We want a small six-axis robot arm that works next to people and lays paste such as glue, sealant and solder paste. The buyers are labs, colleges and small workshops who order from our catalogue, bolt it to a bench themselves and have no robot engineer. They'll want to take the dispenser off now and then and use another tool. Plan on 2,000 a year. It's a mid-priced product, so cost matters, but it can't feel like a toy.

It has to carry 3 kg at the tool face, dispenser included, and reach 500 mm from the base axis with the tool pointing down. Keep it under 12.5 kg complete, so one person can lift it. The three big joints should do at least 150°/s and the wrist joints 300°/s. Base, shoulder and wrist joints must turn 300° either way, the elbow 140°. If the power fails while it holds still, the tool may sink 20 mm at most, and a person must be able to push the arm away without power. ISO 10218-1 and ISO/TS 15066 apply, and it must be IP54. Paste arrives at 3 bar through a 10 mm hose. We need up to 0.2 ml/s, and no running on when it stops.

The bench has four M6 threads on a 110 mm circle, and the foot must stay inside a 150 mm circle, cable aside. Our control cabinet gives 48 V DC, 300 W at most, and talks RS-485. The tool face is ISO 9409-1-50-4-M6, with an eight-pin M8 socket beside it giving 24 V at 0.6 A. We have our own machining, sheet metal, welding, printing and electronics assembly, and the usual outside firms for castings, forgings, extrusions, plastics, rubber, springs, boards and drive parts.

# The design

## What the load asks of each joint

The main load case is the arm stretched level with the tool down. Links of 243.65 and 213.25 mm plus 85.35 mm of wrist put the last axis 542 mm from the shoulder axis. I estimate 3.4 kg for the forearm and wrists together.

- **Shoulder:** payload 29.4 N × 0.542 m = 16 N m, forearm and wrists 33 N × 0.45 m = 15, upper arm about 3. Total 34 N m, or 36 if all 3 kg hangs on the dispenser's axis, 78 mm further out.
- **Elbow, forearm level:** 29.4 × 0.299 + 33 × 0.21 = 16 N m, or 18 with the load on the dispenser's axis.
- **First wrist joint, tool down:** 29.4 × 0.163 + 0.9 = 5.7 N m, again on the dispenser's axis.

Tilting the wrist for the longest lever brings the load 19 mm further out. That adds 0.6 N m at each of these joints, so they need 37, 19 and 6.3 N m.

## Main choices

| Question | Taken | Alternative | Why it loses |
|---|---|---|---|
| Elbow | forearm beside the upper arm, axes 93 mm apart | both tubes in one plane | tubes of 66 and 54 mm starting 49 mm from the axis meet at about 61° between them, so the elbow stops near 119° |
| Gear ratio | 101:1 | 81:1 | 0.5 × 81 × 0.8 − 0.4 = 32 N m, short of the stretched arm |
| Brake | pin that catches a star on the motor shaft | disc held off by a magnet | the magnet must beat the 240 N friction spring; the pin's spring gives 0.4 N |
| Sensing a bump | motor currents | force sensor at the tool | it would not feel a bump on the elbow |
| Dispenser | motor beside the wrist | all in line below the tool face | motor and control box add 75 mm of length |

Side by side, the bare tubes pass with 93 − 33 − 27 = 33 mm between them.

## One joint in three sizes

Each joint is a T-shaped housing: output at one end, cap at the other, socket for a link at the side. Two are 90 mm across, one 76 and three 63. A frameless motor drives a strain wave gear of 80% efficiency. The seal costs 0.5 N m at the joint.

| Joint | Needs, N m | Motor through gear, N m | Rated / peak, N m |
|---|---|---|---|
| Base, shoulder | 37 (shoulder) | 0.5 × 101 × 0.8 − 0.5 = 39.9 | 39 / 56 |
| Elbow | 19 | 0.3 × 101 × 0.8 − 0.5 = 23.7 | 14 / 28 |
| Wrists | 6.3 | 0.12 × 101 × 0.8 − 0.5 = 9.2 | 9 / 12 |

At the elbow the gear's running mean sets the rating, not the motor. A large joint there would cure it, but its motor and gear alone weigh 0.33 kg more, out where the shoulder must lift them. It is needed all the same, and until it goes in the elbow's continuous load is missed. Still to be worked out are an elbow bend that fits it, with the forearm 12.5 mm further out for its longer output end, the wires and hose round it, and a stronger shoulder motor, as 0.33 × 9.81 × 0.244 = 0.8 N m and a heavier housing, shaft and flange can use up the shoulder's spare 2 N m. The shoulder's gear bears 51 N m.

The output runs in the gear's crossed roller bearing; its supplier must confirm the tilting load. At the upper tube's thinner spigot, 64.9 mm outside and 57 inside, the 71 N m at which the shoulder brake slips gives 71,000 × 32.5 / 354,000 = 6.5 MPa before the holes are counted. Tripled at the holes it is 20 MPa, against about 97 that 6061-T6 bears in fatigue. Seams and wiring set its size, not strength.

## Holding still without power

A spring lifts a pin into the path of a six-armed star. The star is gripped between shims, so a hard stop slips instead of breaking the gear: 0.12 × 240 N × 2 faces × 12.2 mm × 101 = 71 N m at the large joints, half the 143 N m that their gear bears for a moment. A 1.2 W solenoid keeps the pin down while there is power.

Six arms let the shaft turn 60° at most, which is 0.59° at the joint. Over shoulder, elbow and first wrist joint the tool face sinks (542 + 299 + 85) × 0.0104 = 10 mm. The nozzle sinks 12 mm with the tool down, and (773 + 530 + 316) × 0.0104 = 17 mm if it points outward at full stretch. Four arms would let it sink 25 mm there and miss the 20 mm. Whether the pin still rises between six is to be tested. A person can push the stretched arm sideways by slipping the star, at about 71 / 0.542 = 130 N plus gear drag; upward, the arm's weight comes on top. With a cap off, a finger on the solenoid's tail frees the joint.

## Wires through turning joints

Outside wires would snag over 300° either way, so four wires run from board to board through tubes of 12, 10 and 8 mm bore inside the hollow motor shafts: 48 V, return and an RS-485 pair. They take the turn by twisting. A slip ring serves the last axis. The power wires are AWG20, and AWG22 between the wrist joints; 300 W at 48 V is 6.3 A.

Each joint's board sits under its cap and reads two rings from its underside: an optical one on the motor shaft, and a magnetic one on the wire tube, which turns with the output. Below 43 V a comparator cuts motor drive and solenoid, so the pins rise even if the motors still turn.

## Paste without running on

A timed valve would dose by pressure and viscosity. A feed screw doses by turns: π/4 × (7.8² − 5.6²) × 3.15 = 73 mm³ a turn, or 0.51 ml/s at seven turns a second, before slip. Paste that clings to screw and bore alike moves at about half that, 0.26 ml/s; five turns would give only 0.18. About a fifth may leak back past the flight before the flow falls short, and trials must show how much does. A check valve opens at 3.5 bar, above the 3 bar feed. A 10 bar shaft seal keeps paste from the motor, and a weep hole behind it shows a leak. The dispenser locates on the standard tool face by a spigot and a dowel.

## Materials and processes

| Pieces | Material | Process | What it asks of the shape |
|---|---|---|---|
| Joint housings | A380 | die-cast, then bored | draft, ribs, metal left on the bored faces |
| Elbow bend | A356 | gravity cast round a sand core | 1 mm to machine in the sockets |
| Foot, arm tubes, tool flange | 6061 | turned; foot and flange also milled | round sections |
| Output flanges | 7075 | turned, drilled | screw heads sunk in one end, O-ring groove round the other |
| Motor shafts | 42CrMo4 | turned, ground | steps fall away from one collar |
| Caps | PC-ABS | moulded | 2 mm wall, 2° draft |
| Bands; slide rings | NBR; acetal | moulded | stretched on |
| Brake stars; carrier plates | spring steel; galvanised steel | cut flat | no bends |
| Bracket, pump body, inlet block | 6061 | milled | two or more holdings |
| Pump barrel; feed screw | acetal; stainless 420 | turned | hardened, ground land under the seal |

At 2,000 arms a year there are 12,000 housings in three sizes, enough to carry the dies. Motors, gears, bearings, solenoids, encoder rings, the stepper and the hose elbow are bought.

## Building and opening it

Shaft, seal, gear, bearings and rotor go together on the bench and enter the housing as one cartridge from the output end. Brake, encoder rings and board follow from the cap end. The arm is then built up from the foot: thread the wires, enter the dowel, drive the radial screws, stretch the band over them. For service, three screws open a cap. The motor stays on its bracket when the pump comes off for cleaning.

## Check against the brief

| Target | Verdict |
|---|---|
| Reach 500 mm | met: 554 mm from base axis to tool axis, 538 with the nozzle on the bench |
| 3 kg | wrist drives hold it within rating. The shoulder does by only 2 N m, on estimated masses and gear efficiency, so it is to be tested; the output bearings' tilting load is still to be confirmed. Elbow missed for continuous running: 16–19 N m against 14 rated, under the 28 peak |
| 12.5 kg | met by estimate as drawn: about 11.2 kg with dispenser. The large elbow joint brings it over 11.5, before its heavier housing and the stronger shoulder motor, so the sum must be done again with them |
| 150 and 300°/s | geared for 180 and 360 at 3,030 and 6,060 rpm; to be tested loaded |
| Turning range | bare arm: ±360°, elbow ±160°, met but for the shoulder, which a flat bench stops about 27° below level. Missed with the dispenser on: it meets the wrist housings at the last joint, and its hose and lead lack the slack. To ask the buyer: is 300° needed in these cases too? With the dispenser on, the controller needs limits that stop each joint before the hose pulls tight; they aren't in the model yet and have to be worked out |
| Sinks 20 mm at most | tool down: 10 mm at the tool face and 12 at the nozzle; nozzle pointing outward at full stretch: 17 mm. The pin's rise time and any slip of the star come on top, to be tested |
| Pushed away without power | at full stretch about 130 N sideways, and upward (34 + 16) / 0.299 = 167 N, where the elbow slips first, or (71 + 35) / 0.542 = 196 N with the large elbow joint, where the shoulder does, plus gear drag; more with the arm folded. To be tested; if it is too much, the brakes need a release outside the caps |
| ISO 10218-1, ISO/TS 15066, IP54 | to be tested, once the risk assessment and the performance level of the stop and monitor circuits are worked out |
| 0.2 ml/s, no running on | flow about 0.26 by estimate, less what leaks back past the screw; that and running on to be tested |
| Foot in 150 mm | met: 128 mm; the cable's gland stands out to 83 mm from the axis |
| Bench, tool face and socket, 48 V supply, RS-485 | met for the arm: four 6.6 mm holes on 110 mm, four M6 threads on 50 mm, supply and bus in the base cable; the cabinet must share 300 W among the joints. Missed for the dispenser: its own lead needs 24 V at 0.6 A from a separate supply. The tool socket gives just that, and stands a quarter turn aside, as the dispenser's motor would leave only 25 mm for a plug facing it. Before the lead can end there, it has to be worked out how the dispenser's board takes its orders from the socket's pins |
| Dispenser off, another tool on | with the paste pressure let off, four M6 screws and the hose's nut free it, but its lead unplugs only inside the control box: open until it has its plug for the tool socket |
| Middle price, no toy | not costed: motors, gears and castings must be quoted before release. The feel is to be judged on a first arm |

Weak spots: cycles with the forearm level and fully loaded need rests. The paste hose and dispenser lead run outside, with slack for the job and not for the full range. Gear friction blurs the force read from the currents, so bump threshold and speed must be set from squeezes measured on cold and warm gears, within ISO/TS 15066; failing that, the joints need torque sensors. The 125 mm wrist wires need a twisting test.

The model that follows has neither the large elbow joint with its stronger shoulder motor nor the dispenser's plug for the tool socket, nor the turning limits that its hose needs, and I won't release it without them and the buyer's answer on the turning range.

design.py (build123d, millimetres) builds the pieces and their assembly, and ends with product, the parts list, where each made piece names the folder of its shop programs. Its other words: bodies: what moves as one, the first standing still; joins: how the copies of a body hold; joints: a tree, each at 0 in the pose drawn; stops: copies that meet at the end of a range; couples: gears, screws, belts and cables; followers: pushed along until they touch; springs: their two ends; cables: drawn only; order: each copy with the way it comes from, and how far; show: about six seconds of the product at work; stands: false if it is held, hung or bolted down; mounted: what a wall, door or bench holds; yearly: how many are made in a year; spec: the ratings, loads, sizes and flows of such a product; drives: what moves each axis; tools: tool points with their payload; harnesses: wires and cables with their ends, holds and runs, cut to length. Part 1 of 3:

FILE: design.py
"""Six-axis collaborative arm, 3 kg and 500 mm, carrying a hose-fed paste dispenser.

 Forces are found from the motors' currents."""

import math
from dataclasses import dataclass
from functools import cache

from build123d import *


# ---- Skeleton ----
SHOULDER_HEIGHT, UPPER_ARM, FOREARM = 151.9, 243.65, 213.25
SHOULDER_OFFSET, ELBOW_OFFSET = 120, 93
WRIST_OFFSET, TOOL_OFFSET = 85.35, 81.9
POSE = {"base": -52.5, "shoulder": 4.5, "elbow": 121, "wrist 1": -38, "wrist 2": 0, "wrist 3": 96}
FULL_RANGE, ELBOW_RANGE = 360, 160  # the elbow's drive allows 360, but the wrist meets the base housing at 160
RATIO = 101

# ---- Fits and fasteners ----
SEAM_GAP = 0.3
SLIP, PRESS, BOND, SPIGOT_PLAY = 0.03, 0.02, 0.04, 0.08  # on the diameter
LEAD_IN, EDGE, REAMER_SHORT = 0.5, 0.3, 0.5
PITCH = {2: 0.4, 2.5: 0.45, 3: 0.5, 4: 0.7, 6: 1}
CLEAR = {2: 2.4, 2.5: 2.9, 3: 3.4, 4: 4.5, 6: 6.6}
CAP_HEAD = {2.5: (4.5, 2), 3: (5.5, 2.5), 6: (10, 5)}  # ISO 4762: across, key
BUTTON_HEAD = {2.5: (4.7, 1.4, 1.5), 3: (5.7, 1.65, 2), 4: (7.6, 2.2, 2.5)}  # ISO 7380: across, high, key
DOWEL_D, DOWEL_LENGTH, DOWEL_DEPTH, DOWEL_SETBACK = 2, 5, 3.5, 2  # clocks each seam
NOTCH_WIDTH, NOTCH_DEPTH, SEAT_CORNER = 2.1, 3.3, 1.5

# ---- Sizes that all joints share ----
CORE_DRAFT, RIB_DRAFT, CAST_STOCK, CAST_FILLET = 1.5, 2, 0.4, 1
RIM_WALL, BARREL_WALL, GEAR_FLOOR, RIB_WIDTH = 2.5, 2.5, 5, 6
PORT_STEP = 0.5  # the side port is this much slimmer than the body
POST_ANGLES, BRAKE_ANGLE, LEAD_ANGLE = (56, 180, 304), 130, 230
POST_THREAD, POST_FLATS, POST_STUD, SHORT_POST, LONG_POST = 2.5, 4.5, 4.5, 6, 15
CARRIER_T, BOARD_T, WIRE_PLATE_T, WIRE_HOLE_D, GROMMET_BORE = 1.5, 1.6, 1, 8, 2.7
PILOT_HEIGHT, O_CORD, O_GROOVE_W, O_GROOVE_DEPTH = 3, 1, 1.5, 0.8
WAVE_WASHER_T, BRAKE_WASHER_T, CIRCLIP_PLAY, STAR_T = 1, 1.2, 0.1, 1.5
SHIM_T = 0.5  # the top one is picked in steps of 0.05, a tenth of the slip torque each
PRELOAD_WASHER = (0.3, 0.35)  # strip, and how far its waves are pressed
CAM_PRESS, TUBE_PRESS = 0.025, 0.03  # on the diameter of the wave generator's and the wire tube's seat
CAM_LEAD, LAND_LEAD = (0.15, 0.5), (0.3, 1.1)  # depth and length of the cones that lead wave generator and lip seal on
TUBE_BOSS, TUBE_STOP, WIRE_MOUTH = 3.5, 1.5, 1  # the output flange's hub, the lip in it, and the radius that the wires bear on
BUSH_WALL, BUSH_COLLAR, BUSH_LIP = 1, 0.8, 1.3
BUSH_PRESS, BUSH_PLAY = 0.08, 0.12  # on the diameter; pressing in closes the bore by as much as the outside
STAR_ARMS, STAR_ARM_WIDTH = 6, 4
PIN_D, PIN_LENGTH, PIN_HEAD_D, PIN_HEAD_T, PIN_STROKE = 4, 8, 8.5, 1.5, 2.5
SPRING_D, SPRING_WIRE, SPRING_COILS, SPRING_FITTED, SPRING_FREE = 3.6, 0.25, 12, 6, 11  # 0.4 N held down, 0.2 N risen
SOLENOID_D, SOLENOID_LENGTH, SOLENOID_THREAD, SOLENOID_PITCH, PLUNGER_D = 10, 14, 6, 0.5, 2.5
ARMATURE_D, ARMATURE_SPAN, PLUNGER_TAIL = 5, (3, 9), 1  # a finger on the tail frees the brake without power
BAND_STRETCH, RING_STRETCH = 0.021, 0.012
GASKET_T, GASKET_SQUEEZED, THIN_GASKET_T, THIN_GASKET_SQUEEZED, CAP_WASHER_T = 2, 1.35, 1, 0.7, 0.5
CAP_WALL, CAP_DRAFT, BEAD_HEIGHT, BEAD_PROUD = 2, 2, 4, 1.4
CAP_WELL_D, CAP_WELL_DEPTH, CAP_FLOOR = 5.6, 3.7, 1.5


def tan(degrees):
    return math.tan(math.radians(degrees))


def polar(r, degrees, z=0):
    return Vector(r * math.cos(math.radians(degrees)), r * math.sin(math.radians(degrees)), z)


@dataclass(eq=False)
class Size:
    """One size of joint module. Z is the joint's axis, toward the cap; X runs out of the side port."""

    name: str
    r: float  # outside radius
    nose: float  # axis crossing to the output end
    port: float  # axis to the mouth of the side port
    rim: float  # height of the slanted rim on the axis
    slant: float
    blend: float  # radius between body and port
    crown: float  # radius round the cap's top
    bulge: float  # how far the cap is drawn out toward the port
    socket: float  # depth of the seam's socket
    lap: float  # how far the band reaches over the seam
    band_t: float
    spigot_r: float
    seam_screw: tuple  # thread, length, count
    gear_r: float
    gear_screw: tuple  # thread, length, count, radius
    flange_screw: tuple
    spline_r: float
    flex_r: float
    stack: tuple  # flange, circular spline, crossed roller bearing, flexspline brim, seal plate
    stator: tuple  # radius, core length, end winding
    rotor_r: float
    bearing: tuple  # bore, outside, width
    tube_d: float
    circlip: tuple  # DIN 471: thickness, groove diameter
    shim_d: float  # DIN 988, outside
    brake_washer: tuple  # strip, nested turns, how far it is pressed (up to 1200 MPa in the strip), newtons as fitted
    lip_seal: tuple  # outside, width

    def __post_init__(s):
        s.shaft_r, s.seat_r, s.bearing_w = s.bearing[0] / 2, s.bearing[1] / 2, s.bearing[2]
        s.stator_r, s.tube_r = s.stator[0], s.tube_d / 2
        s.cam_r, s.rotor_seat_r, s.land_r, s.collar_r = (s.shaft_r + step for step in (0.5, 1, 1.5, 2))
        s.tube_seat_r, s.tube_bore_r = s.tube_r - 0.25, s.tube_r - 1
        s.bush_r = s.tube_seat_r + BUSH_WALL
        s.clip_t, s.clip_groove_w, s.clip_root_r = s.circlip[0], s.circlip[0] + CIRCLIP_PLAY, s.circlip[1] / 2
        s.lip_seat_r, s.lip_w = s.lip_seal[0] / 2, s.lip_seal[1]
        s.rebate_r = s.r - s.band_t
        s.slide_r = s.rebate_r - 1.1
        s.head_seat_r = s.rebate_r - BUTTON_HEAD[s.seam_screw[0]][1] - 0.1
        s.head_seat_w = BUTTON_HEAD[s.seam_screw[0]][0] + 0.2
        s.board_r, s.post_r, s.way_r = s.r - 3.8, s.r - 7, s.r - 6.7
        s.pin_r, s.tie_r = s.stator_r + 3.2, s.way_r - 7.5
        s.star_r = s.pin_r - PIN_D / 2 - 0.5
        s.output_ring_r, s.motor_ring_r = s.tube_r + 4.5, s.tube_r + 8
        # Heights along the axis, from the output end to the cap
        s.z_mouth = -s.nose - SEAM_GAP
        s.z_spigot = s.z_mouth - s.socket + 0.2
        s.z_boss = s.z_spigot - TUBE_BOSS
        s.z_tube = s.z_boss + TUBE_STOP
        s.z_spline = -s.nose + s.stack[0]
        s.z_roller = s.z_spline + s.stack[1]
        s.z_brim = s.z_roller + s.stack[2]
        s.z_seal = s.z_brim + s.stack[3]
        s.z_shoulder = s.z_seal + s.stack[4]
        s.z_pilot = s.z_spline + PILOT_HEIGHT
        s.z_front = s.z_pilot - s.bearing_w
        s.z_flange_screw = s.z_spigot + s.flange_screw[0] + 0.5
        s.z_pocket = s.z_shoulder + GEAR_FLOOR
        s.z_core = s.z_shoulder + 1 + s.stator[2]
        s.z_core_top = s.z_core + s.stator[1]
        s.z_winding = s.z_core_top + s.stator[2]
        s.z_rear = s.z_winding + 1
        s.z_deck = s.z_rear + s.bearing_w + 1
        s.z_star = s.z_deck + PIN_STROKE
        s.z_lower_clip = s.z_star - SHIM_T - s.clip_t
        s.z_brake_washer = s.z_star + STAR_T + SHIM_T
        s.z_upper_clip = s.z_brake_washer + BRAKE_WASHER_T + SHIM_T
        s.z_carrier = s.z_deck + SHORT_POST
        s.z_board = s.z_carrier + CARRIER_T + SHORT_POST
        s.z_ring_top = s.z_board - 1.8
        s.z_shaft_end = s.z_ring_top - 2.4
        s.z_motor_ring = s.z_upper_clip + s.clip_groove_w
        s.z_tube_top = s.z_board + BOARD_T - 0.2
        s.z_wire_plate = s.z_board + BOARD_T + SHORT_POST
        s.z_cap_seat = s.z_wire_plate + WIRE_PLATE_T + LONG_POST
        s.z_top = s.z_cap_seat + CAP_FLOOR + CAP_WELL_DEPTH
        s.rim_place = Pos(0, 0, s.rim) * Rot(0, -s.slant, 0)
        s.port_place = Pos(s.port, 0, 0) * Rot(0, 90, 0)


# From spigot_r on, the sizes are those of the inside
LARGE = Size("Large", r=45, nose=56.5, port=63.2, rim=32, slant=18, blend=8, crown=7, bulge=4, socket=9, lap=1.7, band_t=1.2,
             spigot_r=39, seam_screw=(4, 8, 8), gear_r=40, gear_screw=(3, 25, 8, 36.8), flange_screw=(3, 14, 8, 28.5),
             spline_r=32.5, flex_r=22, stack=(3, 11.5, 14.5, 3, 2.5), stator=(30, 16, 4), rotor_r=18.5, bearing=(20, 32, 7), tube_d=14,
             circlip=(1.2, 19), shim_d=28, brake_washer=(0.25, 3, 0.65, 240), lip_seal=(30, 4))
MEDIUM = Size("Medium", r=38, nose=44, port=49, rim=29, slant=17, blend=3.5, crown=9, bulge=2, socket=7, lap=1.2, band_t=1.2,
              spigot_r=32.5, seam_screw=(3, 6, 6), gear_r=34, gear_screw=(3, 20, 6, 30.9), flange_screw=(3, 10, 6, 23.5),
              spline_r=27, flex_r=18, stack=(2, 12, 11.5, 2, 2), stator=(25, 15, 4), rotor_r=15, bearing=(17, 26, 5), tube_d=12,
              circlip=(1, 16.2), shim_d=24, brake_washer=(0.2, 3, 0.5, 135), lip_seal=(26, 4))
SMALL = Size("Small", r=31.5, nose=43.3, port=41.75, rim=29, slant=10, blend=4, crown=6, bulge=1, socket=5.8, lap=0.9, band_t=1,
             spigot_r=27, seam_screw=(2.5, 6, 6), gear_r=28, gear_screw=(2.5, 16, 6, 25.3), flange_screw=(2.5, 8, 6, 18.8),
             spline_r=22, flex_r=14, stack=(2, 9, 8.5, 1.5, 2), stator=(19, 12, 3), rotor_r=12, bearing=(15, 24, 5), tube_d=10,
             circlip=(1, 14.3), shim_d=21, brake_washer=(0.15, 3, 0.5, 70), lip_seal=(23, 3))

# ---- Foot ----
FOOT_R, FOOT_SKIRT, FOOT_TURN = 64, 15, 143  # X of the foot runs out through the cable gland
FOOT_TOP = SHOULDER_HEIGHT + LARGE.z_mouth
FOOT_BOLT_R, FOOT_BOLT, FOOT_POCKET_D = 55, 6, 11
LIP_START, LIP_END, LIP_CURVE, LIP_WIDTH = (0, 27.5), (3.3, 42), 30, 4  # two arcs that blunt the lower rim of each pocket
FOOT_PIN_D, FOOT_PIN_DEPTH, FOOT_PIN_ANGLES = 5, 8, (90, 270)
FOOT_ROOM_R, FOOT_ROOM_TOP, COVER_R, COVER_T, COVER_RECESS, COVER_SCREW_R = 44, 64, 50.5, 1.5, 4, 47
COVER_Z = COVER_RECESS - THIN_GASKET_SQUEEZED - COVER_T
GLAND_THREAD, GLAND_Z, GLAND_SEAT, GLAND_SEAT_D, BASE_CABLE_D = 16, 22, 58, 30, 8  # the seat takes a 19 mm socket

# ---- Tubes and elbow bend ----
UPPER_TUBE_R, UPPER_TUBE_BORE_R, UPPER_FLARES = 33, 28.5, (15, 6)
FOREARM_TUBE_R, FOREARM_TUBE_BORE_R, FOREARM_FLARES = 27, 23, (7, 7)
TUBE_LAND, FLARE_BLEND = 2.5, 6
BEND_REACH, BEND_SECTIONS = 48, 7
BEND_RISE = ELBOW_OFFSET + MEDIUM.z_mouth
UPPER_TUBE_LENGTH = UPPER_ARM - LARGE.port - MEDIUM.port
FOREARM_TUBE_LENGTH = FOREARM - BEND_REACH - SMALL.port
BEND_SOCKETS = ((MEDIUM, Pos(0, 0, BEND_RISE) * Rot(0, 0, 180)), (SMALL, Pos(BEND_REACH, 0, 0) * Rot(0, 90, 0) * Rot(0, 0, 180)))

# ---- Tool end; its face is ISO 9409-1-50-4-M6, at z = 0 ----
TOOL_TOP = TOOL_OFFSET + SMALL.z_mouth
TOOL_BOLT_R, TOOL_BOLT, TOOL_BOLT_DEPTH, TOOL_RECESS_D, TOOL_RECESS_DEPTH, TOOL_PIN_D = 25, 6, 8, 31.5, 6.2, 6
SOCKET_Z, SOCKET_THREAD, SOCKET_PROUD, SOCKET_STUD = 17, 8, 5, 6
SOCKET_FLAT, FLAT_WIDTH, FLAT_HEIGHT, FLAT_CORNER = 27, 30, 17, 2.5  # the recess that the socket stands in
TOOL_ROOM_R, TOOL_BOARD_Z, TOOL_BOARD_R, LEDGE_R, LEDGE_HEIGHT, LEDGE_SCREW_R = 23.5, 12.5, 23.2, 17, 2.5, 20
TOOL_BOARD_ANGLES = (70, 180, 290)

# ---- Dispenser; z = 0 is the tool face, its axis stands PUMP_OFFSET along X ----
PUMP_OFFSET, PUMP_SIDE, PUMP_CORNER, PUMP_SOLE_R, PUMP_SOLE_SLOPE = 78, 43, 3, 21, 30
BRACKET_T, BRACKET_NECK, PUMP_LENGTH = 9, 30, 39
BRACKET_SPIGOT, BRACKET_SPIGOT_PLAY = 4, 0.02  # 31.5 h7, for the recess of ISO 9409-1
INLET_WIDTH, INLET_PROUD, INLET_Z, TAB_SCREW_X = 24, 10, -33, 7
INLET_SCREW_SPOT, INLET_SCREW_SINK = (10, 7.5), 3.5
INLET_THREAD, INLET_PITCH, PASSAGE_D = 13.16, 1.337, 6  # Rp1/4 to ISO 7-1
STEPPER_SIDE, STEPPER_CORNER, STEPPER_LENGTH, STEPPER_HOLES, STEPPER_PILOT_D, STEPPER_SHAFT_D, STEPPER_SHAFT = 42, 5, 33, 31, 22, 5, 18  # NEMA 17
STEPPER_PILOT, STEPPER_BELL, STEPPER_LEAD_X = 2, 9, -15.5
BOX_SIDE, BOX_WALL, BOX_CORNER, BOX_HEIGHT, LID_T = 44, 2, 3, 40, 2
BOX_FLOOR, BOX_ROOM_CORNER, BOX_HOLE_X, BOX_HOLE_D, MOTOR_GASKET_T, MOTOR_GASKET_SQUEEZED = 5, 5.5, -12.5, 11, 0.5, 0.4
BOX_BASE, LID_Z = STEPPER_LENGTH + MOTOR_GASKET_SQUEEZED, STEPPER_LENGTH + BOX_HEIGHT
BOX_TOP = LID_Z - THIN_GASKET_SQUEEZED
LAMP_Y, LAMP_Z, LAMP_D, LID_SCREW_Z, LEAD_Z, LEAD_D, LEAD_STUB = -8, 50.5, 4, 68, 60, 5, 20
BOX_POST, BOX_POST_Y, PUMP_BOARD_SIDE = 10, 15.5, 38
PUMP_BOARD_Z = BOX_BASE + BOX_FLOOR + BOX_POST
PUMP_BOTTOM = -BRACKET_T - PUMP_LENGTH
BARREL_D, BARREL_LENGTH, BARREL_CONE, BARREL_TIP_D, BARREL_THREAD, BARREL_STUD = 29, 31, 6, 20, 18, 8
NOZZLE_Z = PUMP_BOTTOM - BARREL_LENGTH - BARREL_CONE
NOZZLE_D, NOZZLE_SHANK, NOZZLE_LENGTH, NOZZLE_TIP_D, NOZZLE_THREAD, NOZZLE_STUD = 16, 34, 104, 4.5, 12, 7
AUGER_D, AUGER_BORE_D, AUGER_ROOT_D, AUGER_LEAD, AUGER_GROOVE, AUGER_TURNS = 7.8, 8, 5.6, 5, 3.15, 6
AUGER_CENTRE_D, AUGER_LAND_D, AUGER_LAND_END, AUGER_CONE = 2, 10, -28, (0.7, 2)  # the flight passes the seal without touching it
AUGER_TOP, AUGER_HEAD_D, AUGER_HEAD, AUGER_LENGTH, SET_SCREW_Z = -10, 12, 10, 52, -14
CHAMBER_D, CHAMBER_FLOOR, PUMP_PILOT, PILOT_ROOM, WEEP_D = 16, -21, 2.3, 0.2, 3
THRUST_D, THRUST_T, THRUST_WASHER_T = 12, 4, 1
PUMP_SEAL_D, PUMP_SEAL_W, PUMP_SEAL_TOP, PUMP_SEAL_MOUTH = 16, 4, -23, -29  # the paste presses the seal against its shoulder
INLET_SEAL_BORE, BARREL_SEAL_BORE, FACE_CORD, FACE_SQUEEZED, FACE_GROOVE_W = 16, 19, 1.5, 1.2, 2
VALVE_TOP, VALVE_LENGTH, VALVE_NOSE, VALVE_SEAT_D, VALVE_SLOT, BALL_D, BALL_LIFT = -68, 9.5, 3, 2.5, 2, 4, 1
FITTING_REACH, FITTING_RISE, HOSE_D = 17, 33, 10
TIE_WIDTH, TIE_T = 3.6, 1.2
UPPER_TIES, FOREARM_TIES = (97, 118), (96, 105)  # from the shoulder and the elbow axis
UPPER_HOSE_ANGLE, FOREARM_HOSE_ANGLE = 235, 215  # round each tube


# ---- Sketches and features that several pieces use ----
def outline(points):
    """A closed outline through (x, y), (x, y, "c", chamfer) and (x, y, "r", radius)."""
    with BuildSketch() as sketch:
        with BuildLine():
            Polyline(*[p[:2] for p in points], close=True)
        make_face()
        for x, y, kind, size in (p for p in points if len(p) == 4):
            corner = sketch.vertices().sort_by_distance((x, y, 0))[0]
            (chamfer if kind == "c" else fillet)(corner, size)
    return sketch.sketch


def section(points):
    """Half the section of a round piece, from (radius, height) points."""
    return Plane.XZ * outline(points)


def ring_profile(inner, outer, low, high):
    return [(inner, low), (outer, low), (outer, high), (inner, high)]


def egg(r, bulge):
    """A circle drawn out toward +X: a half circle, two flanks and a nose, all tangent."""
    nose_r = 0.7 * r
    centre = r + bulge - nose_r
    flank_r = (centre**2 + r**2 - nose_r**2) / (2 * (r - nose_r))
    touch = Vector(centre, 0) + Vector(centre, flank_r - r).normalized() * nose_r
    with BuildSketch() as sketch:
        with BuildLine():
            ThreePointArc((0, r), (-r, 0), (0, -r))
            RadiusArc((0, -r), (touch.X, -touch.Y), -flank_r)
            ThreePointArc((touch.X, -touch.Y), (r + bulge, 0), touch)
            RadiusArc(touch, (0, r), -flank_r)
        make_face()
    return sketch.sketch


def circle_places(r, z, angles, down=False):
    """Places on a bolt circle, with Z out of the face."""
    return [Pos(polar(r, a, z)) * Rot(180 * down, 0, 0) for a in angles]


def spaced(count, offset=0.5):
    return [(k + offset) * 360 / count for k in range(count)]


def radial_place(r, angle, z):
    return Rot(0, 0, angle) * Pos(r, 0, z) * Rot(0, 90, 0)


def seam_places(s, r):
    """The radial screws of a seam, seen from the socket's mouth."""
    return [radial_place(r, a, -s.socket / 2) for a in spaced(s.seam_screw[2])]


def dowel_place(s):
    return radial_place(s.spigot_r, 0, -DOWEL_SETBACK)


@dataclass
class Holes:
    """Like holes, each sunk along -Z of its place. A tapped hole has its thread's diameter and depth."""

    places: list
    d: float
    depth: float
    kind: str = "drilled"  # drilled, flat (bottom), reamed or tapped
    through: bool = False
    pitch: float = 0
    lead: float = 0  # chamfer at the mouth

    def __post_init__(h):
        h.pitch = h.pitch or PITCH.get(h.d, 0)
        h.pilot_d = round({"tapped": h.d - h.pitch, "reamed": h.d - 0.2}.get(h.kind, h.d), 2 if h.d <= 3 and h.kind == "tapped" else 1)
        h.pilot_depth = h.depth + (0 if h.through else {"tapped": 2 * h.pitch, "reamed": REAMER_SHORT}.get(h.kind, 0))


def cutters(*groups):
    """The solids that these holes take away."""
    solids = []
    for h in groups:
        point = 0 if h.through or h.kind == "flat" else h.pilot_d / 2 / tan(59)
        step = [(h.pilot_d / 2, -h.depth), (h.pilot_d / 2, -h.pilot_depth)] if h.pilot_depth > h.depth else []
        mouth = [(h.d / 2 + h.lead, 0), (h.d / 2, -h.lead)] if h.lead else [(h.d / 2, 0)]
        with BuildPart() as hole:
            revolve(section([(0, 0), *mouth, (h.d / 2, -h.depth), *step, (0, -h.pilot_depth - point)]))
        solids += [place * hole.part for place in h.places]
    return solids


def socket_holes(s, mouth):
    places = [mouth * p for p in seam_places(s, s.head_seat_r)]
    return [Holes(places, CLEAR[s.seam_screw[0]] - 0.2, s.head_seat_r - s.spigot_r + 0.5, through=True)]


def spigot_holes(s, mouth, bore_r=0):
    thread, length, _ = s.seam_screw
    depth = s.spigot_r - bore_r + 0.5 if bore_r else s.spigot_r - s.head_seat_r + length + 1.2
    return [Holes([mouth * p for p in seam_places(s, s.spigot_r)], thread, depth, "tapped", through=bool(bore_r)),
            Holes([mouth * dowel_place(s)], DOWEL_D - PRESS, depth if bore_r else DOWEL_DEPTH, "reamed", through=bool(bore_r))]


def socket_cuts(s, mouth):
    """Bore, band rebate, dowel notch and screw seats of a seam's socket."""
    with BuildPart() as cuts:
        revolve(section([(0, -s.socket), (s.spigot_r, -s.socket), (s.spigot_r, 0, "c", EDGE), (s.rebate_r, 0),
                         (s.rebate_r, -s.socket), (s.r + 1, -s.socket), (s.r + 1, 3), (0, 3)]))
        with BuildSketch(Plane.YZ.offset(s.spigot_r - 1)):
            Rectangle(NOTCH_WIDTH, 2 * NOTCH_DEPTH)
        extrude(amount=s.r - s.spigot_r + 1)
        with BuildSketch():
            with PolarLocations(s.head_seat_r + 3, s.seam_screw[2], spaced(s.seam_screw[2])[0]):
                RectangleRounded(6, s.head_seat_w + 2 * SEAT_CORNER, SEAT_CORNER)
        extrude(amount=s.socket, both=True)
    return mouth * cuts.part


def spigot_profile(s, mouth, way):
    """From a spigot's end to the shoulder that meets the socket's mouth; way is +1 if it points down."""
    r = s.spigot_r - SPIGOT_PLAY / 2
    return [(r, mouth - way * (s.socket - 0.2), "c", LEAD_IN), (r, mouth)]


# ---- Joint housing ----
@cache
def housing_skin(s):
    """Body and side port, blended, and longer than the housing at all three ends."""
    with BuildPart() as skin:
        Cylinder(s.r, 2 * (s.nose + 40), rotation=(0, 0, 180))
        with BuildSketch(Plane((0, 0, 0), x_dir=(0, 0, -1), z_dir=(1, 0, 0))):
            Circle(s.r - PORT_STEP)
        extrude(amount=s.port + 40)
        fillet([e for e in skin.edges() if e.geom_type not in (GeomType.LINE, GeomType.CIRCLE)], s.blend)
    return skin.part


def wall_r(s, z):
    """Inside radius of the housing's drafted outer wall."""
    return s.r - RIM_WALL - (s.rim + s.r * tan(s.slant) - z) * tan(CORE_DRAFT)


@cache
def cap_end_core(s):
    """The room under the cap: a ribbed pocket round the motor barrel, and a notch for the motor's leads"""
    barrel_r, depth, top = s.stator_r + BARREL_WALL, s.z_deck - s.z_pocket, s.z_top + 10
    dish = s.bearing_w - 2.5
    with BuildPart() as core:
        revolve(section([(0, s.z_deck), (s.seat_r + 2.2, s.z_deck), (s.seat_r + 2.5, s.z_deck - dish, "r", CAST_FILLET),
                         (s.stator_r - 1.3, s.z_deck - dish, "r", CAST_FILLET), (s.stator_r - 1, s.z_deck), (barrel_r, s.z_deck),
                         (barrel_r + depth * tan(RIB_DRAFT), s.z_pocket, "r", CAST_FILLET),
                         (wall_r(s, s.z_pocket), s.z_pocket, "r", CAST_FILLET), (wall_r(s, top), top), (0, top)]))
        with BuildSketch(Plane.XY.offset(s.z_pocket - 1)):
            with Locations(*[Rot(0, 0, a) * Pos((s.stator_r + s.r) / 2, 0) for a in (*POST_ANGLES, BRAKE_ANGLE)]):
                Rectangle(s.r - s.stator_r, RIB_WIDTH + 2 * depth * tan(CORE_DRAFT))
        extrude(amount=depth + 1, taper=CORE_DRAFT, mode=Mode.SUBTRACT)
        with BuildSketch(Plane.XY.offset(s.z_core_top + 0.5)):
            with Locations(Rot(0, 0, LEAD_ANGLE) * Pos(s.stator_r + 1, 0)):
                RectangleRounded(8, 6, CAST_FILLET)
        extrude(amount=s.z_deck - s.z_core_top, taper=-RIB_DRAFT)
    return core.part


def housing_bores(s):
    """Radius, mouth and floor of the seats for reducer, stator, end winding and rear bearing"""
    return [(s.gear_r, -s.nose, s.z_shoulder), (s.stator_r, s.z_shoulder, s.z_core_top),
            (s.stator_r - 0.8, s.z_core_top, s.z_rear), (s.seat_r + BOND / 4, s.z_rear, s.z_deck - 1)]


@cache
def output_end_core(s):
    points = [(0, -s.nose - 2)]
    for r, mouth, floor in (housing_bores(s)[0], (s.stator_r, s.z_shoulder, s.z_rear), housing_bores(s)[3]):
        points += [(r - CAST_STOCK, points[-1][1]), (r - CAST_STOCK - (floor - mouth) * tan(RIB_DRAFT), floor - CAST_STOCK, "r", CAST_FILLET)]
    with BuildPart() as core:
        revolve(section([*points, (s.seat_r - 1.9, points[-1][1]), (s.seat_r - 2.1, s.z_deck + 1), (0, s.z_deck + 1)]))
    return core.part


@cache
def port_core(s):
    """The hollow of the side port, and the window through which the wires reach the pocket"""
    floor, low, high = 0.56 * s.r, s.z_pocket + 1.5, 0.5 * s.r
    with BuildPart() as core:
        with BuildSketch(Plane.YZ.offset(s.port + 2)):
            Circle(s.spigot_r - CAST_STOCK / 2)
        extrude(amount=floor - s.port - 2, taper=CORE_DRAFT)
        Cylinder(s.r - 1, 4 * s.r, rotation=(0, 0, 180), mode=Mode.SUBTRACT)
        with BuildSketch(Plane.YZ.offset(s.r)):
            with Locations((0, (low + high) / 2)):
                RectangleRounded(0.6 * s.r, high - low, 4)
        extrude(amount=-7.5, taper=3)
    return core.part


@cache
def housing_blank(s):
    with BuildPart() as blank:
        add(housing_skin(s))
        split(bisect_by=Plane(s.rim_place), keep=Keep.BOTTOM)
        split(bisect_by=Plane.XY.offset(-s.nose - CAST_STOCK), keep=Keep.TOP)
        split(bisect_by=Plane.YZ.offset(s.port + CAST_STOCK), keep=Keep.BOTTOM)
    return blank.part


@cache
def housing_casting(s):
    with BuildPart() as casting:
        add(housing_blank(s))
        for core in (cap_end_core(s), output_end_core(s), port_core(s)):
            add(core, mode=Mode.SUBTRACT)
    return casting.part


def gear_screw_places(s, z):
    return circle_places(s.gear_screw[3], z, spaced(s.gear_screw[2]), down=True)


def flange_screw_places(s, z):
    return circle_places(s.flange_screw[3], z, spaced(s.flange_screw[2], 0), down=True)


def housing_holes(s):
    return [Holes(gear_screw_places(s, s.z_shoulder), s.gear_screw[0], GEAR_FLOOR + 1, "tapped", through=True),
            Holes(circle_places(s.post_r, s.z_deck, POST_ANGLES), POST_THREAD, POST_STUD + 1, "tapped"),
            Holes(circle_places(s.pin_r, s.z_deck, [BRAKE_ANGLE]), PIN_D, PIN_LENGTH + SPRING_FITTED - REAMER_SHORT, "reamed", lead=EDGE),
            *socket_holes(s, s.port_place)]


def slide_ring_length(s):
    return s.lap + 1.2


@cache
def make_housing(s):
    bores = [(0, -s.nose - 1), (s.r + 1, -s.nose - 1), (s.r + 1, slide_ring_length(s) - s.nose),
             (s.slide_r, slide_ring_length(s) - s.nose), (s.slide_r, -s.nose)]
    for k, (r, mouth, floor) in enumerate(housing_bores(s)):
        bores += [(r, mouth) if k == 2 else (r, mouth, "c", EDGE), (r, floor)]
    with BuildPart() as housing:
        add(housing_casting(s))
        revolve(section([*bores, (s.seat_r - 1.5, s.z_deck - 1), (s.seat_r - 1.5, s.z_deck + 1), (0, s.z_deck + 1)]), mode=Mode.SUBTRACT)
        add(socket_cuts(s, s.port_place), mode=Mode.SUBTRACT)
        add(cutters(*housing_holes(s)), mode=Mode.SUBTRACT)
    return housing.part


# ---- Cap, gasket, band and slide ring ----
@cache
def cap_dome(s, inset):
    """The cap's outside, or with an inset its hollow, which is drawn out less so that the rim bears on the housing's."""
    low_rim = s.rim - s.r * tan(s.slant)
    with BuildPart() as dome:
        extrude(egg(s.r + 0.4 - inset + low_rim * tan(CAP_DRAFT), s.bulge / 2 if inset else s.bulge), amount=s.z_top - inset, taper=CAP_DRAFT)
        fillet(dome.edges().group_by(Axis.Z)[-1], s.crown - inset)
    return dome.part


def cap_seat(s):
    return Plane(s.rim_place).offset(GASKET_SQUEEZED)


def cap_wells(s):
    floor = s.z_cap_seat + CAP_FLOOR
    with BuildPart() as well:
        revolve(section([(0, s.z_cap_seat), (CLEAR[POST_THREAD] / 2, s.z_cap_seat), (CLEAR[POST_THREAD] / 2, floor),
                         (CAP_WELL_D / 2, floor), (CAP_WELL_D / 2 + 0.2, s.z_top + 1), (0, s.z_top + 1)]))
    return [Rot(0, 0, a) * Pos(s.post_r, 0) * Rot(0, 0, 180) * well.part for a in POST_ANGLES]


@cache
def cap_hollow(s):
    """The hollow less three screw bosses, each run out into the wall."""
    with BuildPart() as hollow:
        add(cap_dome(s, CAP_WALL))
        with BuildSketch(Plane.XY.offset(s.z_cap_seat)):
            with Locations(*[Rot(0, 0, a) * Pos(s.post_r + 6, 0) for a in POST_ANGLES]):
                SlotCenterToCenter(12, CAP_WELL_D + 2.6)
        extrude(amount=CAP_FLOOR + CAP_WELL_DEPTH, taper=-CAP_DRAFT, mode=Mode.SUBTRACT)
    return hollow.part


@cache
def cap_outside(s):
    with BuildPart() as outside:
        extrude(egg(s.r + BEAD_PROUD + 0.6, s.bulge + 0.5), amount=s.z_top + 5, taper=CAP_DRAFT)
        split(bisect_by=cap_seat(s).offset(BEAD_HEIGHT), keep=Keep.BOTTOM)
        fillet(outside.faces().sort_by(Axis.Z)[-1].edges(), BEAD_PROUD)
        add(cap_dome(s, 0))
        split(bisect_by=cap_seat(s), keep=Keep.TOP)
    return outside.part


@cache
def make_cap(s):
    with BuildPart() as cap:
        add(cap_outside(s))
        add(cap_hollow(s), mode=Mode.SUBTRACT)
        add(cap_wells(s), mode=Mode.SUBTRACT)
    return cap.part


@cache
def make_gasket(s):
    stretch, inner = 1 / math.cos(math.radians(s.slant)), s.r - 3.2
    with BuildPart() as gasket:
        with BuildSketch():
            with Locations((s.bulge / 2 - 0.3, 0)):
                Ellipse((s.r + s.bulge / 2) * stretch, s.r + 0.3)
            Ellipse(inner * stretch, inner, mode=Mode.SUBTRACT)
        extrude(amount=GASKET_T)
    return gasket.part


def band_profile(s):
    inner, top = round(s.rebate_r * (1 - BAND_STRETCH), 2), SEAM_GAP + s.lap  # as moulded; stretched on, it stands prouder
    return [(inner, -s.socket), (s.r + 0.1, -s.socket), (s.r + 0.1, top), (inner, top)]


@cache
def make_band(s):
    with BuildPart() as band:
        revolve(section(band_profile(s)))
    return band.part


def slide_ring_profile(s):
    inner = round(s.slide_r * (1 - RING_STRETCH), 2)  # as moulded; it is warmed and stretched onto the housing's nose
    track, top = s.rebate_r - 0.3, slide_ring_length(s)
    return [(inner, 0), (track, 0), (track, s.lap + 0.1), (s.r - 0.2, s.lap + 0.1), (s.r - 0.2, top), (inner, top)]


@cache
def make_slide_ring(s):
    with BuildPart() as ring:
        revolve(section(slide_ring_profile(s)))
    return ring.part


# ---- Made pieces inside a joint ----
def output_flange_profile(s):
    pilot_r, collar_r, seat_r = s.flex_r + 0.5 - SLIP / 2, s.gear_r - 0.2, s.seat_r + SLIP / 2
    groove = s.z_spline + (PILOT_HEIGHT - O_GROOVE_W) / 2
    floor, boss_r = s.z_front - WAVE_WASHER_T, s.tube_r + 2.5
    return [(s.tube_seat_r, s.z_tube), (s.tube_bore_r, s.z_tube), (s.tube_bore_r, s.z_boss, "r", WIRE_MOUTH), (boss_r, s.z_boss, "c", LEAD_IN),
            (boss_r, s.z_spigot), *spigot_profile(s, s.z_mouth, 1), (collar_r, s.z_mouth), (collar_r, s.z_spline, "c", EDGE),
            (pilot_r, s.z_spline), (pilot_r, groove), (pilot_r - O_GROOVE_DEPTH, groove), (pilot_r - O_GROOVE_DEPTH, groove + O_GROOVE_W),
            (pilot_r, groove + O_GROOVE_W), (pilot_r, s.z_pilot, "c", EDGE), (seat_r, s.z_pilot, "c", EDGE), (seat_r, floor),
            (s.tube_seat_r, floor, "c", EDGE)]


def output_flange_holes(s):
    thread, places = s.flange_screw[0], flange_screw_places(s, s.z_spigot)
    return [Holes(places, CAP_HEAD[thread][0] + 0.5, s.z_flange_screw - s.z_spigot, "flat"),
            Holes(places, CLEAR[thread], s.z_spline - s.z_spigot, through=True), *spigot_holes(s, Pos(0, 0, s.z_mouth))]


@cache
def make_output_flange(s):
    with BuildPart() as flange:
        revolve(section(output_flange_profile(s)))
        add(cutters(*output_flange_holes(s)), mode=Mode.SUBTRACT)
    return flange.part


def wire_tube_profile(s):
    """Pressed into the output flange as far as its lip; the far end carries the encoder ring and runs in the bush."""
    pressed, journal = s.tube_seat_r + TUBE_PRESS / 2, s.tube_seat_r - BOND / 2
    ring = s.z_ring_top - 2
    return [(s.tube_bore_r, s.z_tube), (pressed, s.z_tube, "c", EDGE), (pressed, s.z_front), (s.tube_r, s.z_front), (s.tube_r, ring),
            (journal, ring), (journal, s.z_tube_top, "c", EDGE), (s.tube_bore_r, s.z_tube_top)]


@cache
def make_wire_tube(s):
    with BuildPart() as tube:
        revolve(section(wire_tube_profile(s)))
    return tube.part


def tube_bush_profile(s):
    """Centres the drive board and its encoder readers on the wire tube, and keeps the wires off the tube's end."""
    bore, outer, low, lip = s.tube_seat_r + BUSH_PLAY / 2, s.bush_r + BUSH_PRESS / 2, s.z_board - BUSH_COLLAR, s.z_board + BOARD_T
    return [(bore, low, "c", EDGE), (s.bush_r + BUSH_COLLAR, low), (s.bush_r + BUSH_COLLAR, s.z_board), (outer, s.z_board),
            (outer, lip + BUSH_LIP, "c", EDGE), (s.tube_bore_r, lip + BUSH_LIP, "r", WIRE_MOUTH), (s.tube_bore_r, lip), (bore, lip)]


@cache
def make_tube_bush(s):
    with BuildPart() as bush:
        revolve(section(tube_bush_profile(s)))
    return bush.part


def motor_shaft_profile(s):
    journal, cam, rotor, tail = s.shaft_r + PRESS / 4, s.cam_r + CAM_PRESS / 2, s.rotor_seat_r - BOND / 2, s.shaft_r - SLIP
    bore, collar, root = s.tube_r + 0.5, s.collar_r, s.clip_root_r
    grooves = []
    for z in (s.z_lower_clip, s.z_upper_clip - CIRCLIP_PLAY):
        grooves += [(tail, z), (root, z), (root, z + s.clip_groove_w), (tail, z + s.clip_groove_w)]
    return [(bore, s.z_front), (journal, s.z_front, "c", EDGE), (journal, s.z_pilot), (cam - CAM_LEAD[0], s.z_pilot),
            (cam, s.z_pilot + CAM_LEAD[1]), (cam, s.z_roller), (s.land_r - LAND_LEAD[0], s.z_roller), (s.land_r, s.z_roller + LAND_LEAD[1]),
            (s.land_r, s.z_core - 1.5), (collar, s.z_core - 1.5), (collar, s.z_core), (rotor, s.z_core),
            (rotor, s.z_rear, "c", EDGE), (journal, s.z_rear), (journal, s.z_deck - 1), (tail, s.z_deck), *grooves,
            (tail, s.z_shaft_end, "c", EDGE), (bore, s.z_shaft_end)]


@cache
def make_motor_shaft(s):
    with BuildPart() as shaft:
        revolve(section(motor_shaft_profile(s)))
    return shaft.part


def seal_plate_profile(s):
    seat, outer, low = s.lip_seat_r, s.gear_r - 0.05, s.z_shoulder - s.lip_w - 1
    return [(s.land_r + 1, low), (seat + 1.5, low, "c", EDGE), (seat + 1.5, s.z_seal), (outer, s.z_seal, "c", EDGE), (outer, s.z_shoulder),
            (seat, s.z_shoulder, "c", EDGE), (seat, low + 1), (s.land_r + 1, low + 1)]


def seal_plate_holes(s):
    return [Holes(gear_screw_places(s, s.z_seal), CLEAR[s.gear_screw[0]], s.stack[4], through=True)]


@cache
def make_seal_plate(s):
    with BuildPart() as plate:
        revolve(section(seal_plate_profile(s)))
        add(cutters(*seal_plate_holes(s)), mode=Mode.SUBTRACT)
    return plate.part


@cache
def make_brake_star(s):
    with BuildPart() as star:
        with BuildSketch() as sketch:
            Circle(s.shaft_r + 4.5)
            with PolarLocations(s.star_r / 2, STAR_ARMS):
                Rectangle(s.star_r, STAR_ARM_WIDTH)
            fillet([v for v in sketch.vertices() if Vector(v).length < s.star_r - 1], 2)
            fillet([v for v in sketch.vertices() if Vector(v).length > s.star_r], 0.8)
            Circle(s.shaft_r + 0.1, mode=Mode.SUBTRACT)
        extrude(amount=STAR_T)
    return star.part


def brake_pin_profile():
    r = (PIN_D - SLIP) / 2 - 0.01
    return [(0, -PIN_LENGTH), (r, -PIN_LENGTH, "c", EDGE), (r, 0), (PIN_HEAD_D / 2, 0), (PIN_HEAD_D / 2, PIN_HEAD_T, "c", EDGE), (0, PIN_HEAD_T)]


@cache
def make_brake_pin():
    """Guided by the housing alone: the solenoid's plunger only pushes on its head."""
    with BuildPart() as pin:
        revolve(section(brake_pin_profile()))
    return pin.part


@cache
def make_brake_spring():
    with BuildPart() as spring:
        revolve(section(ring_profile(SPRING_D / 2 - SPRING_WIRE, SPRING_D / 2, 0, SPRING_FITTED)))
    return spring.part


def notched_disc(s, notch_r):
    """Outline of carrier plate and drive board: post holes, and notches for the trunk wires and the motor's leads."""
    with BuildSketch() as sketch:
        Circle(s.board_r)
        with Locations(*[Rot(0, 0, a) * Pos(notch_r + 5, 0) for a in (0, LEAD_ANGLE)]):
            RectangleRounded(10, 9, 2, mode=Mode.SUBTRACT)
        with Locations(*[polar(s.post_r, a) for a in POST_ANGLES]):
            Circle(POST_THREAD / 2 + 0.1, mode=Mode.SUBTRACT)
    return sketch.sketch


def carrier_plate_holes(s):
    return [Holes(circle_places(s.pin_r, CARRIER_T, [BRAKE_ANGLE]), SOLENOID_THREAD, CARRIER_T, "tapped", through=True, pitch=SOLENOID_PITCH)]


@cache
def make_carrier_plate(s):
    with BuildPart() as plate:
        extrude(notched_disc(s, s.way_r - 1), amount=CARRIER_T)  # its shallow notches keep the wires 4 mm off the star
        Hole(s.motor_ring_r + 1)
        add(cutters(*carrier_plate_holes(s)), mode=Mode.SUBTRACT)
    return plate.part


@cache
def make_drive_board(s):
    with BuildPart() as board:
        with BuildSketch():
            add(notched_disc(s, s.way_r - 3))
            Circle(s.bush_r, mode=Mode.SUBTRACT)
            with Locations(Rot(0, 0, BRAKE_ANGLE) * Pos(s.pin_r + 10, 0)):
                SlotCenterToCenter(20, SOLENOID_D + 1, mode=Mode.SUBTRACT)
        extrude(amount=BOARD_T)
    return board.part


@cache
def make_wire_plate(s):
    with BuildPart() as plate:
        with BuildSketch():
            Circle(WIRE_HOLE_D / 2 + 4)
            with Locations(*[Rot(0, 0, a) * Pos(s.post_r / 2, 0) for a in POST_ANGLES]):
                SlotCenterToCenter(s.post_r, 5.8)
            Rectangle(s.tie_r + 3, 4, align=(Align.MIN, Align.CENTER))  # the trunk wires are tied to this bar, behind its head
            with Locations((s.tie_r + 3.2, 0)):
                RectangleRounded(2.5, 7, 1)
            Circle(WIRE_HOLE_D / 2, mode=Mode.SUBTRACT)
            with Locations(*[polar(s.post_r, a) for a in POST_ANGLES]):
                Circle(POST_THREAD / 2 + 0.1, mode=Mode.SUBTRACT)
        extrude(amount=WIRE_PLATE_T)
    return plate.part


# ---- Foot ----
FOOT_MOUTH = Pos(0, 0, FOOT_TOP)
GLAND_PLACE = radial_place(GLAND_SEAT, 0, GLAND_Z)


def foot_profile():
    s, neck = LARGE, FOOT_TOP - LARGE.socket
    return [(COVER_R + 0.2, 0), (FOOT_R, 0, "c", LEAD_IN), (FOOT_R, FOOT_SKIRT, "r", 20), (s.r, neck), (s.rebate_r, neck), (s.rebate_r, FOOT_TOP),
            (s.spigot_r, FOOT_TOP, "c", EDGE), (s.spigot_r, neck - 3), (FOOT_ROOM_R, FOOT_ROOM_TOP), (FOOT_ROOM_R, COVER_RECESS),
            (COVER_R + 0.2, COVER_RECESS)]


def cover_screw_places(z):
    return circle_places(COVER_SCREW_R, z, spaced(4, 0.25), down=True)


def foot_holes():
    return {"pockets": Holes(circle_places(FOOT_BOLT_R, FOOT_TOP, spaced(4)), FOOT_POCKET_D, FOOT_TOP - FOOT_SKIRT, "flat"),
            "bolts": Holes(circle_places(FOOT_BOLT_R, 0, spaced(4), down=True), CLEAR[FOOT_BOLT], FOOT_SKIRT, through=True),
            "pins": Holes(circle_places(FOOT_BOLT_R, 0, FOOT_PIN_ANGLES, down=True), FOOT_PIN_D, FOOT_PIN_DEPTH, "reamed"),
            "cover": Holes(cover_screw_places(COVER_RECESS), 2.5, 7, "tapped"),
            "gland seat": Holes([GLAND_PLACE * Pos(0, 0, FOOT_R - GLAND_SEAT)], GLAND_SEAT_D, FOOT_R - GLAND_SEAT, "flat"),
            "gland": Holes([GLAND_PLACE], GLAND_THREAD, GLAND_SEAT - FOOT_ROOM_R + 1, "tapped", through=True, pitch=1.5)}


@cache
def make_foot():
    with BuildPart() as foot:
        revolve(section(foot_profile()))
        add(socket_cuts(LARGE, FOOT_MOUTH), mode=Mode.SUBTRACT)
        add(cutters(*foot_holes().values(), *socket_holes(LARGE, FOOT_MOUTH)), mode=Mode.SUBTRACT)
        with BuildSketch(*[Plane.YZ.rotated((0, 0, a)).offset(FOOT_BOLT_R) for a in spaced(4)]):
            for side in (1, -1):
                with BuildLine(mode=Mode.PRIVATE):
                    lip = RadiusArc(LIP_START, (side * LIP_END[0], LIP_END[1]), -side * LIP_CURVE)
                SlotArc(lip, LIP_WIDTH)
        extrude(amount=FOOT_R - FOOT_BOLT_R, mode=Mode.SUBTRACT)
    return foot.part


@cache
def make_foot_cover():
    with BuildPart() as cover:
        with BuildSketch():
            Circle(COVER_R)
        extrude(amount=COVER_T)
        add(cutters(Holes(cover_screw_places(0), CLEAR[2.5], COVER_T, through=True)), mode=Mode.SUBTRACT)
    return cover.part


@cache
def make_foot_gasket():
    with BuildPart() as gasket:
        with BuildSketch():
            Circle(COVER_R)
            Circle(FOOT_ROOM_R - 1, mode=Mode.SUBTRACT)
        extrude(amount=THIN_GASKET_T)
        add(cutters(Holes(cover_screw_places(0), CLEAR[2.5], THIN_GASKET_T, through=True)), mode=Mode.SUBTRACT)
    return gasket.part


# ---- Tubes: z = 0 is the mouth of the socket that the lower end enters ----
def tube_end(s, mouth, way, tube_r, flare):
    """Spigot, band lap, land and flare at one end of a tube."""
    lap = mouth + way * (SEAM_GAP + s.lap)
    return [*spigot_profile(s, mouth, way), (s.rebate_r, mouth), (s.rebate_r, lap), (s.r, lap), (s.r, lap + way * TUBE_LAND, "r", 2),
            (tube_r, lap + way * (TUBE_LAND + flare), "r", FLARE_BLEND)]


def far_mouth(length):
    return Pos(0, 0, length) * Rot(180, 0, 0)


UPPER_TUBE_MOUTH_R = LARGE.spigot_r - 6


def upper_tube_profile():
    low, high = tube_end(LARGE, 0, 1, UPPER_TUBE_R, UPPER_FLARES[0]), tube_end(MEDIUM, UPPER_TUBE_LENGTH, -1, UPPER_TUBE_R, UPPER_FLARES[1])
    return [(UPPER_TUBE_MOUTH_R, low[0][1], "c", LEAD_IN), *low, *high[::-1], (UPPER_TUBE_BORE_R, high[0][1], "c", LEAD_IN),
            (UPPER_TUBE_BORE_R, UPPER_FLARES[0] + 3), (UPPER_TUBE_MOUTH_R, UPPER_FLARES[0] - 3)]


def upper_tube_holes():
    return spigot_holes(LARGE, Pos(), UPPER_TUBE_MOUTH_R) + spigot_holes(MEDIUM, far_mouth(UPPER_TUBE_LENGTH), UPPER_TUBE_BORE_R)


@cache
def make_upper_tube():
    with BuildPart() as tube:
        revolve(section(upper_tube_profile()))
        add(cutters(*upper_tube_holes()), mode=Mode.SUBTRACT)
    return tube.part


def forearm_tube_profile():
    low, high = tube_end(SMALL, 0, 1, FOREARM_TUBE_R, FOREARM_FLARES[0]), tube_end(SMALL, FOREARM_TUBE_LENGTH, -1, FOREARM_TUBE_R, FOREARM_FLARES[1])
    return [(FOREARM_TUBE_BORE_R, low[0][1], "c", LEAD_IN), *low, *high[::-1], (FOREARM_TUBE_BORE_R, high[0][1], "c", LEAD_IN)]


def forearm_tube_holes():
    return spigot_holes(SMALL, Pos(), FOREARM_TUBE_BORE_R) + spigot_holes(SMALL, far_mouth(FOREARM_TUBE_LENGTH), FOREARM_TUBE_BORE_R)


@cache
def make_forearm_tube():
    with BuildPart() as tube:
        revolve(section(forearm_tube_profile()))
        add(cutters(*forearm_tube_holes()), mode=Mode.SUBTRACT)
    return tube.part


# ---- Elbow bend: Z toward the elbow joint, X along the forearm ----
BEND_STOCK, CORE_PRINT = 1, 20


@cache
def bend_body(elbow_r, forearm_r, past):
    """A quarter turn that narrows from one radius to the other, and runs straight on past both mouths."""
    rise, reach = BEND_RISE - MEDIUM.socket - 0.5, BEND_REACH - SMALL.socket - 0.5
    with BuildPart() as body:
        for k in range(BEND_SECTIONS):
            part = k / (BEND_SECTIONS - 1)
            cos, sin, _ = polar(1, 90 * part)
            with BuildSketch(Plane((reach * (1 - cos), 0, rise * (1 - sin)), x_dir=(cos, 0, sin), z_dir=(sin, 0, -cos))):
                Circle(elbow_r + (forearm_r - elbow_r) * part**2 * (3 - 2 * part))
        loft()
        ends = body.faces().filter_by(GeomType.PLANE).sort_by(Axis.Z)
        extrude(ends[-1], amount=BEND_RISE - rise + past, dir=(0, 0, 1))
        extrude(ends[0], amount=BEND_REACH - reach + past, dir=(1, 0, 0))
    return body.part


def bend_outside():
    return bend_body(MEDIUM.r - 0.2, SMALL.r - 0.2, BEND_STOCK)


def bend_core():
    return bend_body(MEDIUM.spigot_r - BEND_STOCK, SMALL.spigot_r - BEND_STOCK, CORE_PRINT)


def elbow_bend_holes():
    return [h for s, mouth in BEND_SOCKETS for h in socket_holes(s, mouth)]


@cache
def make_elbow_bend():
    with BuildPart() as bend:
        add(bend_outside())
        add(bend_core(), mode=Mode.SUBTRACT)
        add([socket_cuts(s, mouth) for s, mouth in BEND_SOCKETS], mode=Mode.SUBTRACT)
        add(cutters(*elbow_bend_holes()), mode=Mode.SUBTRACT)
    return bend.part


# ---- Tool end ----
TOOL_MOUTH = Pos(0, 0, TOOL_TOP)
SOCKET_TURN = Rot(0, 0, 90)  # keeps the plug clear of the dispenser's motor; the tool board turns with the socket
SOCKET_PLACE = SOCKET_TURN * radial_place(SOCKET_FLAT, 0, SOCKET_Z)


def tool_board_screw_places(z):
    return [SOCKET_TURN * p for p in circle_places(LEDGE_SCREW_R, z, TOOL_BOARD_ANGLES)]


def tool_flange_profile():
    s, recess, neck, floor = SMALL, TOOL_RECESS_D / 2, TOOL_TOP - SMALL.socket, TOOL_BOARD_Z - LEDGE_HEIGHT
    return [(0, TOOL_RECESS_DEPTH), (recess, TOOL_RECESS_DEPTH), (recess, 0, "c", LEAD_IN), (s.r, 0, "c", LEAD_IN), (s.r, neck),
            (s.rebate_r, neck), (s.rebate_r, TOOL_TOP), (s.spigot_r, TOOL_TOP, "c", EDGE), (s.spigot_r, neck - 2), (TOOL_ROOM_R, neck - 2),
            (TOOL_ROOM_R, TOOL_BOARD_Z), (LEDGE_R, TOOL_BOARD_Z), (LEDGE_R, floor), (0, floor)]


def tool_flange_holes():
    """The face's holes are blind, so that the room behind them stays shut."""
    return [Holes(circle_places(TOOL_BOLT_R, 0, spaced(4), down=True), TOOL_BOLT, TOOL_BOLT_DEPTH, "tapped"),
            Holes(circle_places(TOOL_BOLT_R, 0, [0], down=True), TOOL_PIN_D, TOOL_RECESS_DEPTH, "reamed"),
            Holes(tool_board_screw_places(TOOL_BOARD_Z), 2.5, 5.5, "tapped"),
            Holes([SOCKET_PLACE], SOCKET_THREAD, SOCKET_FLAT - TOOL_ROOM_R + 1, "tapped", through=True, pitch=1),
            *socket_holes(SMALL, TOOL_MOUTH)]


def socket_recess():
    with BuildSketch(Plane(SOCKET_PLACE)) as sketch:
        RectangleRounded(FLAT_HEIGHT, FLAT_WIDTH, FLAT_CORNER)
    return sketch.sketch


@cache
def make_tool_flange():
    with BuildPart() as flange:
        revolve(section(tool_flange_profile()))
        add(socket_cuts(SMALL, TOOL_MOUTH), mode=Mode.SUBTRACT)
        extrude(socket_recess(), amount=SMALL.r, mode=Mode.SUBTRACT)
        add(cutters(*tool_flange_holes()), mode=Mode.SUBTRACT)
    return flange.part


# ---- Dispenser, drawn about the axis of its feed screw ----
INLET_Y = -(PUMP_SIDE + INLET_PROUD) / 2
INLET_FACE = radial_place(PUMP_SIDE / 2 + INLET_PROUD, 270, INLET_Z)

MOTOR_SCREW_ANGLES, PUMP_SCREW_ANGLES = (135, 315), (45, 225)  # the motor stays on the bracket when the pump comes off
MOTOR_SCREW_Z, PUMP_SCREW_Z, BRACKET_SCREW_Z, BOX_SCREW_Z = -4, -26.5, -3.6, 35
INLET_SEAL_PLACE, INLET_SEAL_R = INLET_FACE * Pos(0, 0, -INLET_PROUD), (INLET_SEAL_BORE + FACE_CORD) / 2


def stepper_places(z, angles=spaced(4), down=False):
    return circle_places(STEPPER_HOLES / math.sqrt(2), z, angles, down)


def inlet_screw_places(depth):
    return [INLET_FACE * Rot(0, 0, a) * Pos(*INLET_SCREW_SPOT, -depth) for a in (0, 180)]


def tab_screw_places(z):
    return [Pos(x, INLET_Y, z) for x in (-TAB_SCREW_X, TAB_SCREW_X)]


def box_post_places(z, down=False):
    return circle_places(BOX_POST_Y, z, (90, 270), down)


def bracket_screw_places(z):
    return [Pos(-PUMP_OFFSET, 0) * p for p in circle_places(TOOL_BOLT_R, z, spaced(4), down=True)]


def chamfered_square(side, corner):
    with BuildSketch() as sketch:
        Rectangle(side, side)
        chamfer(sketch.vertices(), corner)
    return sketch.sketch


def pump_outline():
    return chamfered_square(PUMP_SIDE, PUMP_CORNER)


def bracket_outline():
    with BuildSketch() as sketch:
        add(pump_outline())
        with Locations((-PUMP_OFFSET, 0)):
            Circle(SMALL.r)
        with Locations((-PUMP_OFFSET / 2, 0)):
            Rectangle(PUMP_OFFSET, BRACKET_NECK)
        with Locations((0, INLET_Y)):
            Rectangle(INLET_WIDTH, INLET_PROUD)
        neck = [v for v in sketch.vertices() if abs(abs(v.Y) - BRACKET_NECK / 2) < 0.01]
        tab = [v for v in sketch.vertices() if abs(abs(v.X) - INLET_WIDTH / 2) < 0.01 and v.Y > INLET_Y]
        fillet(neck + tab, 3.5)  # the cutter's radius
    return sketch.sketch


def bracket_holes():
    bolts, below = bracket_screw_places(-BRACKET_T), [Pos(0, 0, -BRACKET_T) * Rot(180, 0, 0)]
    return {"bolt heads": Holes(bolts, CAP_HEAD[TOOL_BOLT][0] + 0.5, BRACKET_T + BRACKET_SCREW_Z, "flat"),
            "bolts": Holes(bolts, CLEAR[TOOL_BOLT], BRACKET_T, through=True),
            "pin": Holes([Pos(TOOL_BOLT_R - PUMP_OFFSET, 0)], TOOL_PIN_D - PRESS, BRACKET_T, "reamed", through=True),
            "motor pilot": Holes([Pos()], STEPPER_PILOT_D, STEPPER_PILOT + PILOT_ROOM, "flat", lead=EDGE),
            "pump pilot": Holes(below, STEPPER_PILOT_D, PUMP_PILOT + PILOT_ROOM, "flat", lead=EDGE),
            "thrust": Holes(below, THRUST_D + 0.1, BRACKET_T + AUGER_TOP + THRUST_T, "flat"),
            "shaft": Holes([Pos()], TOOL_PIN_D - PRESS, BRACKET_T, "reamed", through=True),  # the datum of both pilots
            "screw heads": Holes(stepper_places(-BRACKET_T, MOTOR_SCREW_ANGLES, True), CAP_HEAD[3][0] + 0.5, BRACKET_T + MOTOR_SCREW_Z, "flat"),
            "tab heads": Holes(tab_screw_places(0), CAP_HEAD[3][0] + 0.5, INLET_SCREW_SINK, "flat"),
            "screws": Holes(stepper_places(0) + tab_screw_places(0), CLEAR[3], BRACKET_T, through=True)}


@cache
def make_dispenser_bracket():
    with BuildPart() as bracket:
        extrude(bracket_outline(), amount=-BRACKET_T)
        with BuildSketch():
            with Locations((-PUMP_OFFSET, 0)):
                Circle((TOOL_RECESS_D - BRACKET_SPIGOT_PLAY) / 2)
        extrude(amount=BRACKET_SPIGOT)
        chamfer(bracket.edges().group_by(Axis.Z)[-1], LEAD_IN)
        add(cutters(*bracket_holes().values()), mode=Mode.SUBTRACT)
    return bracket.part
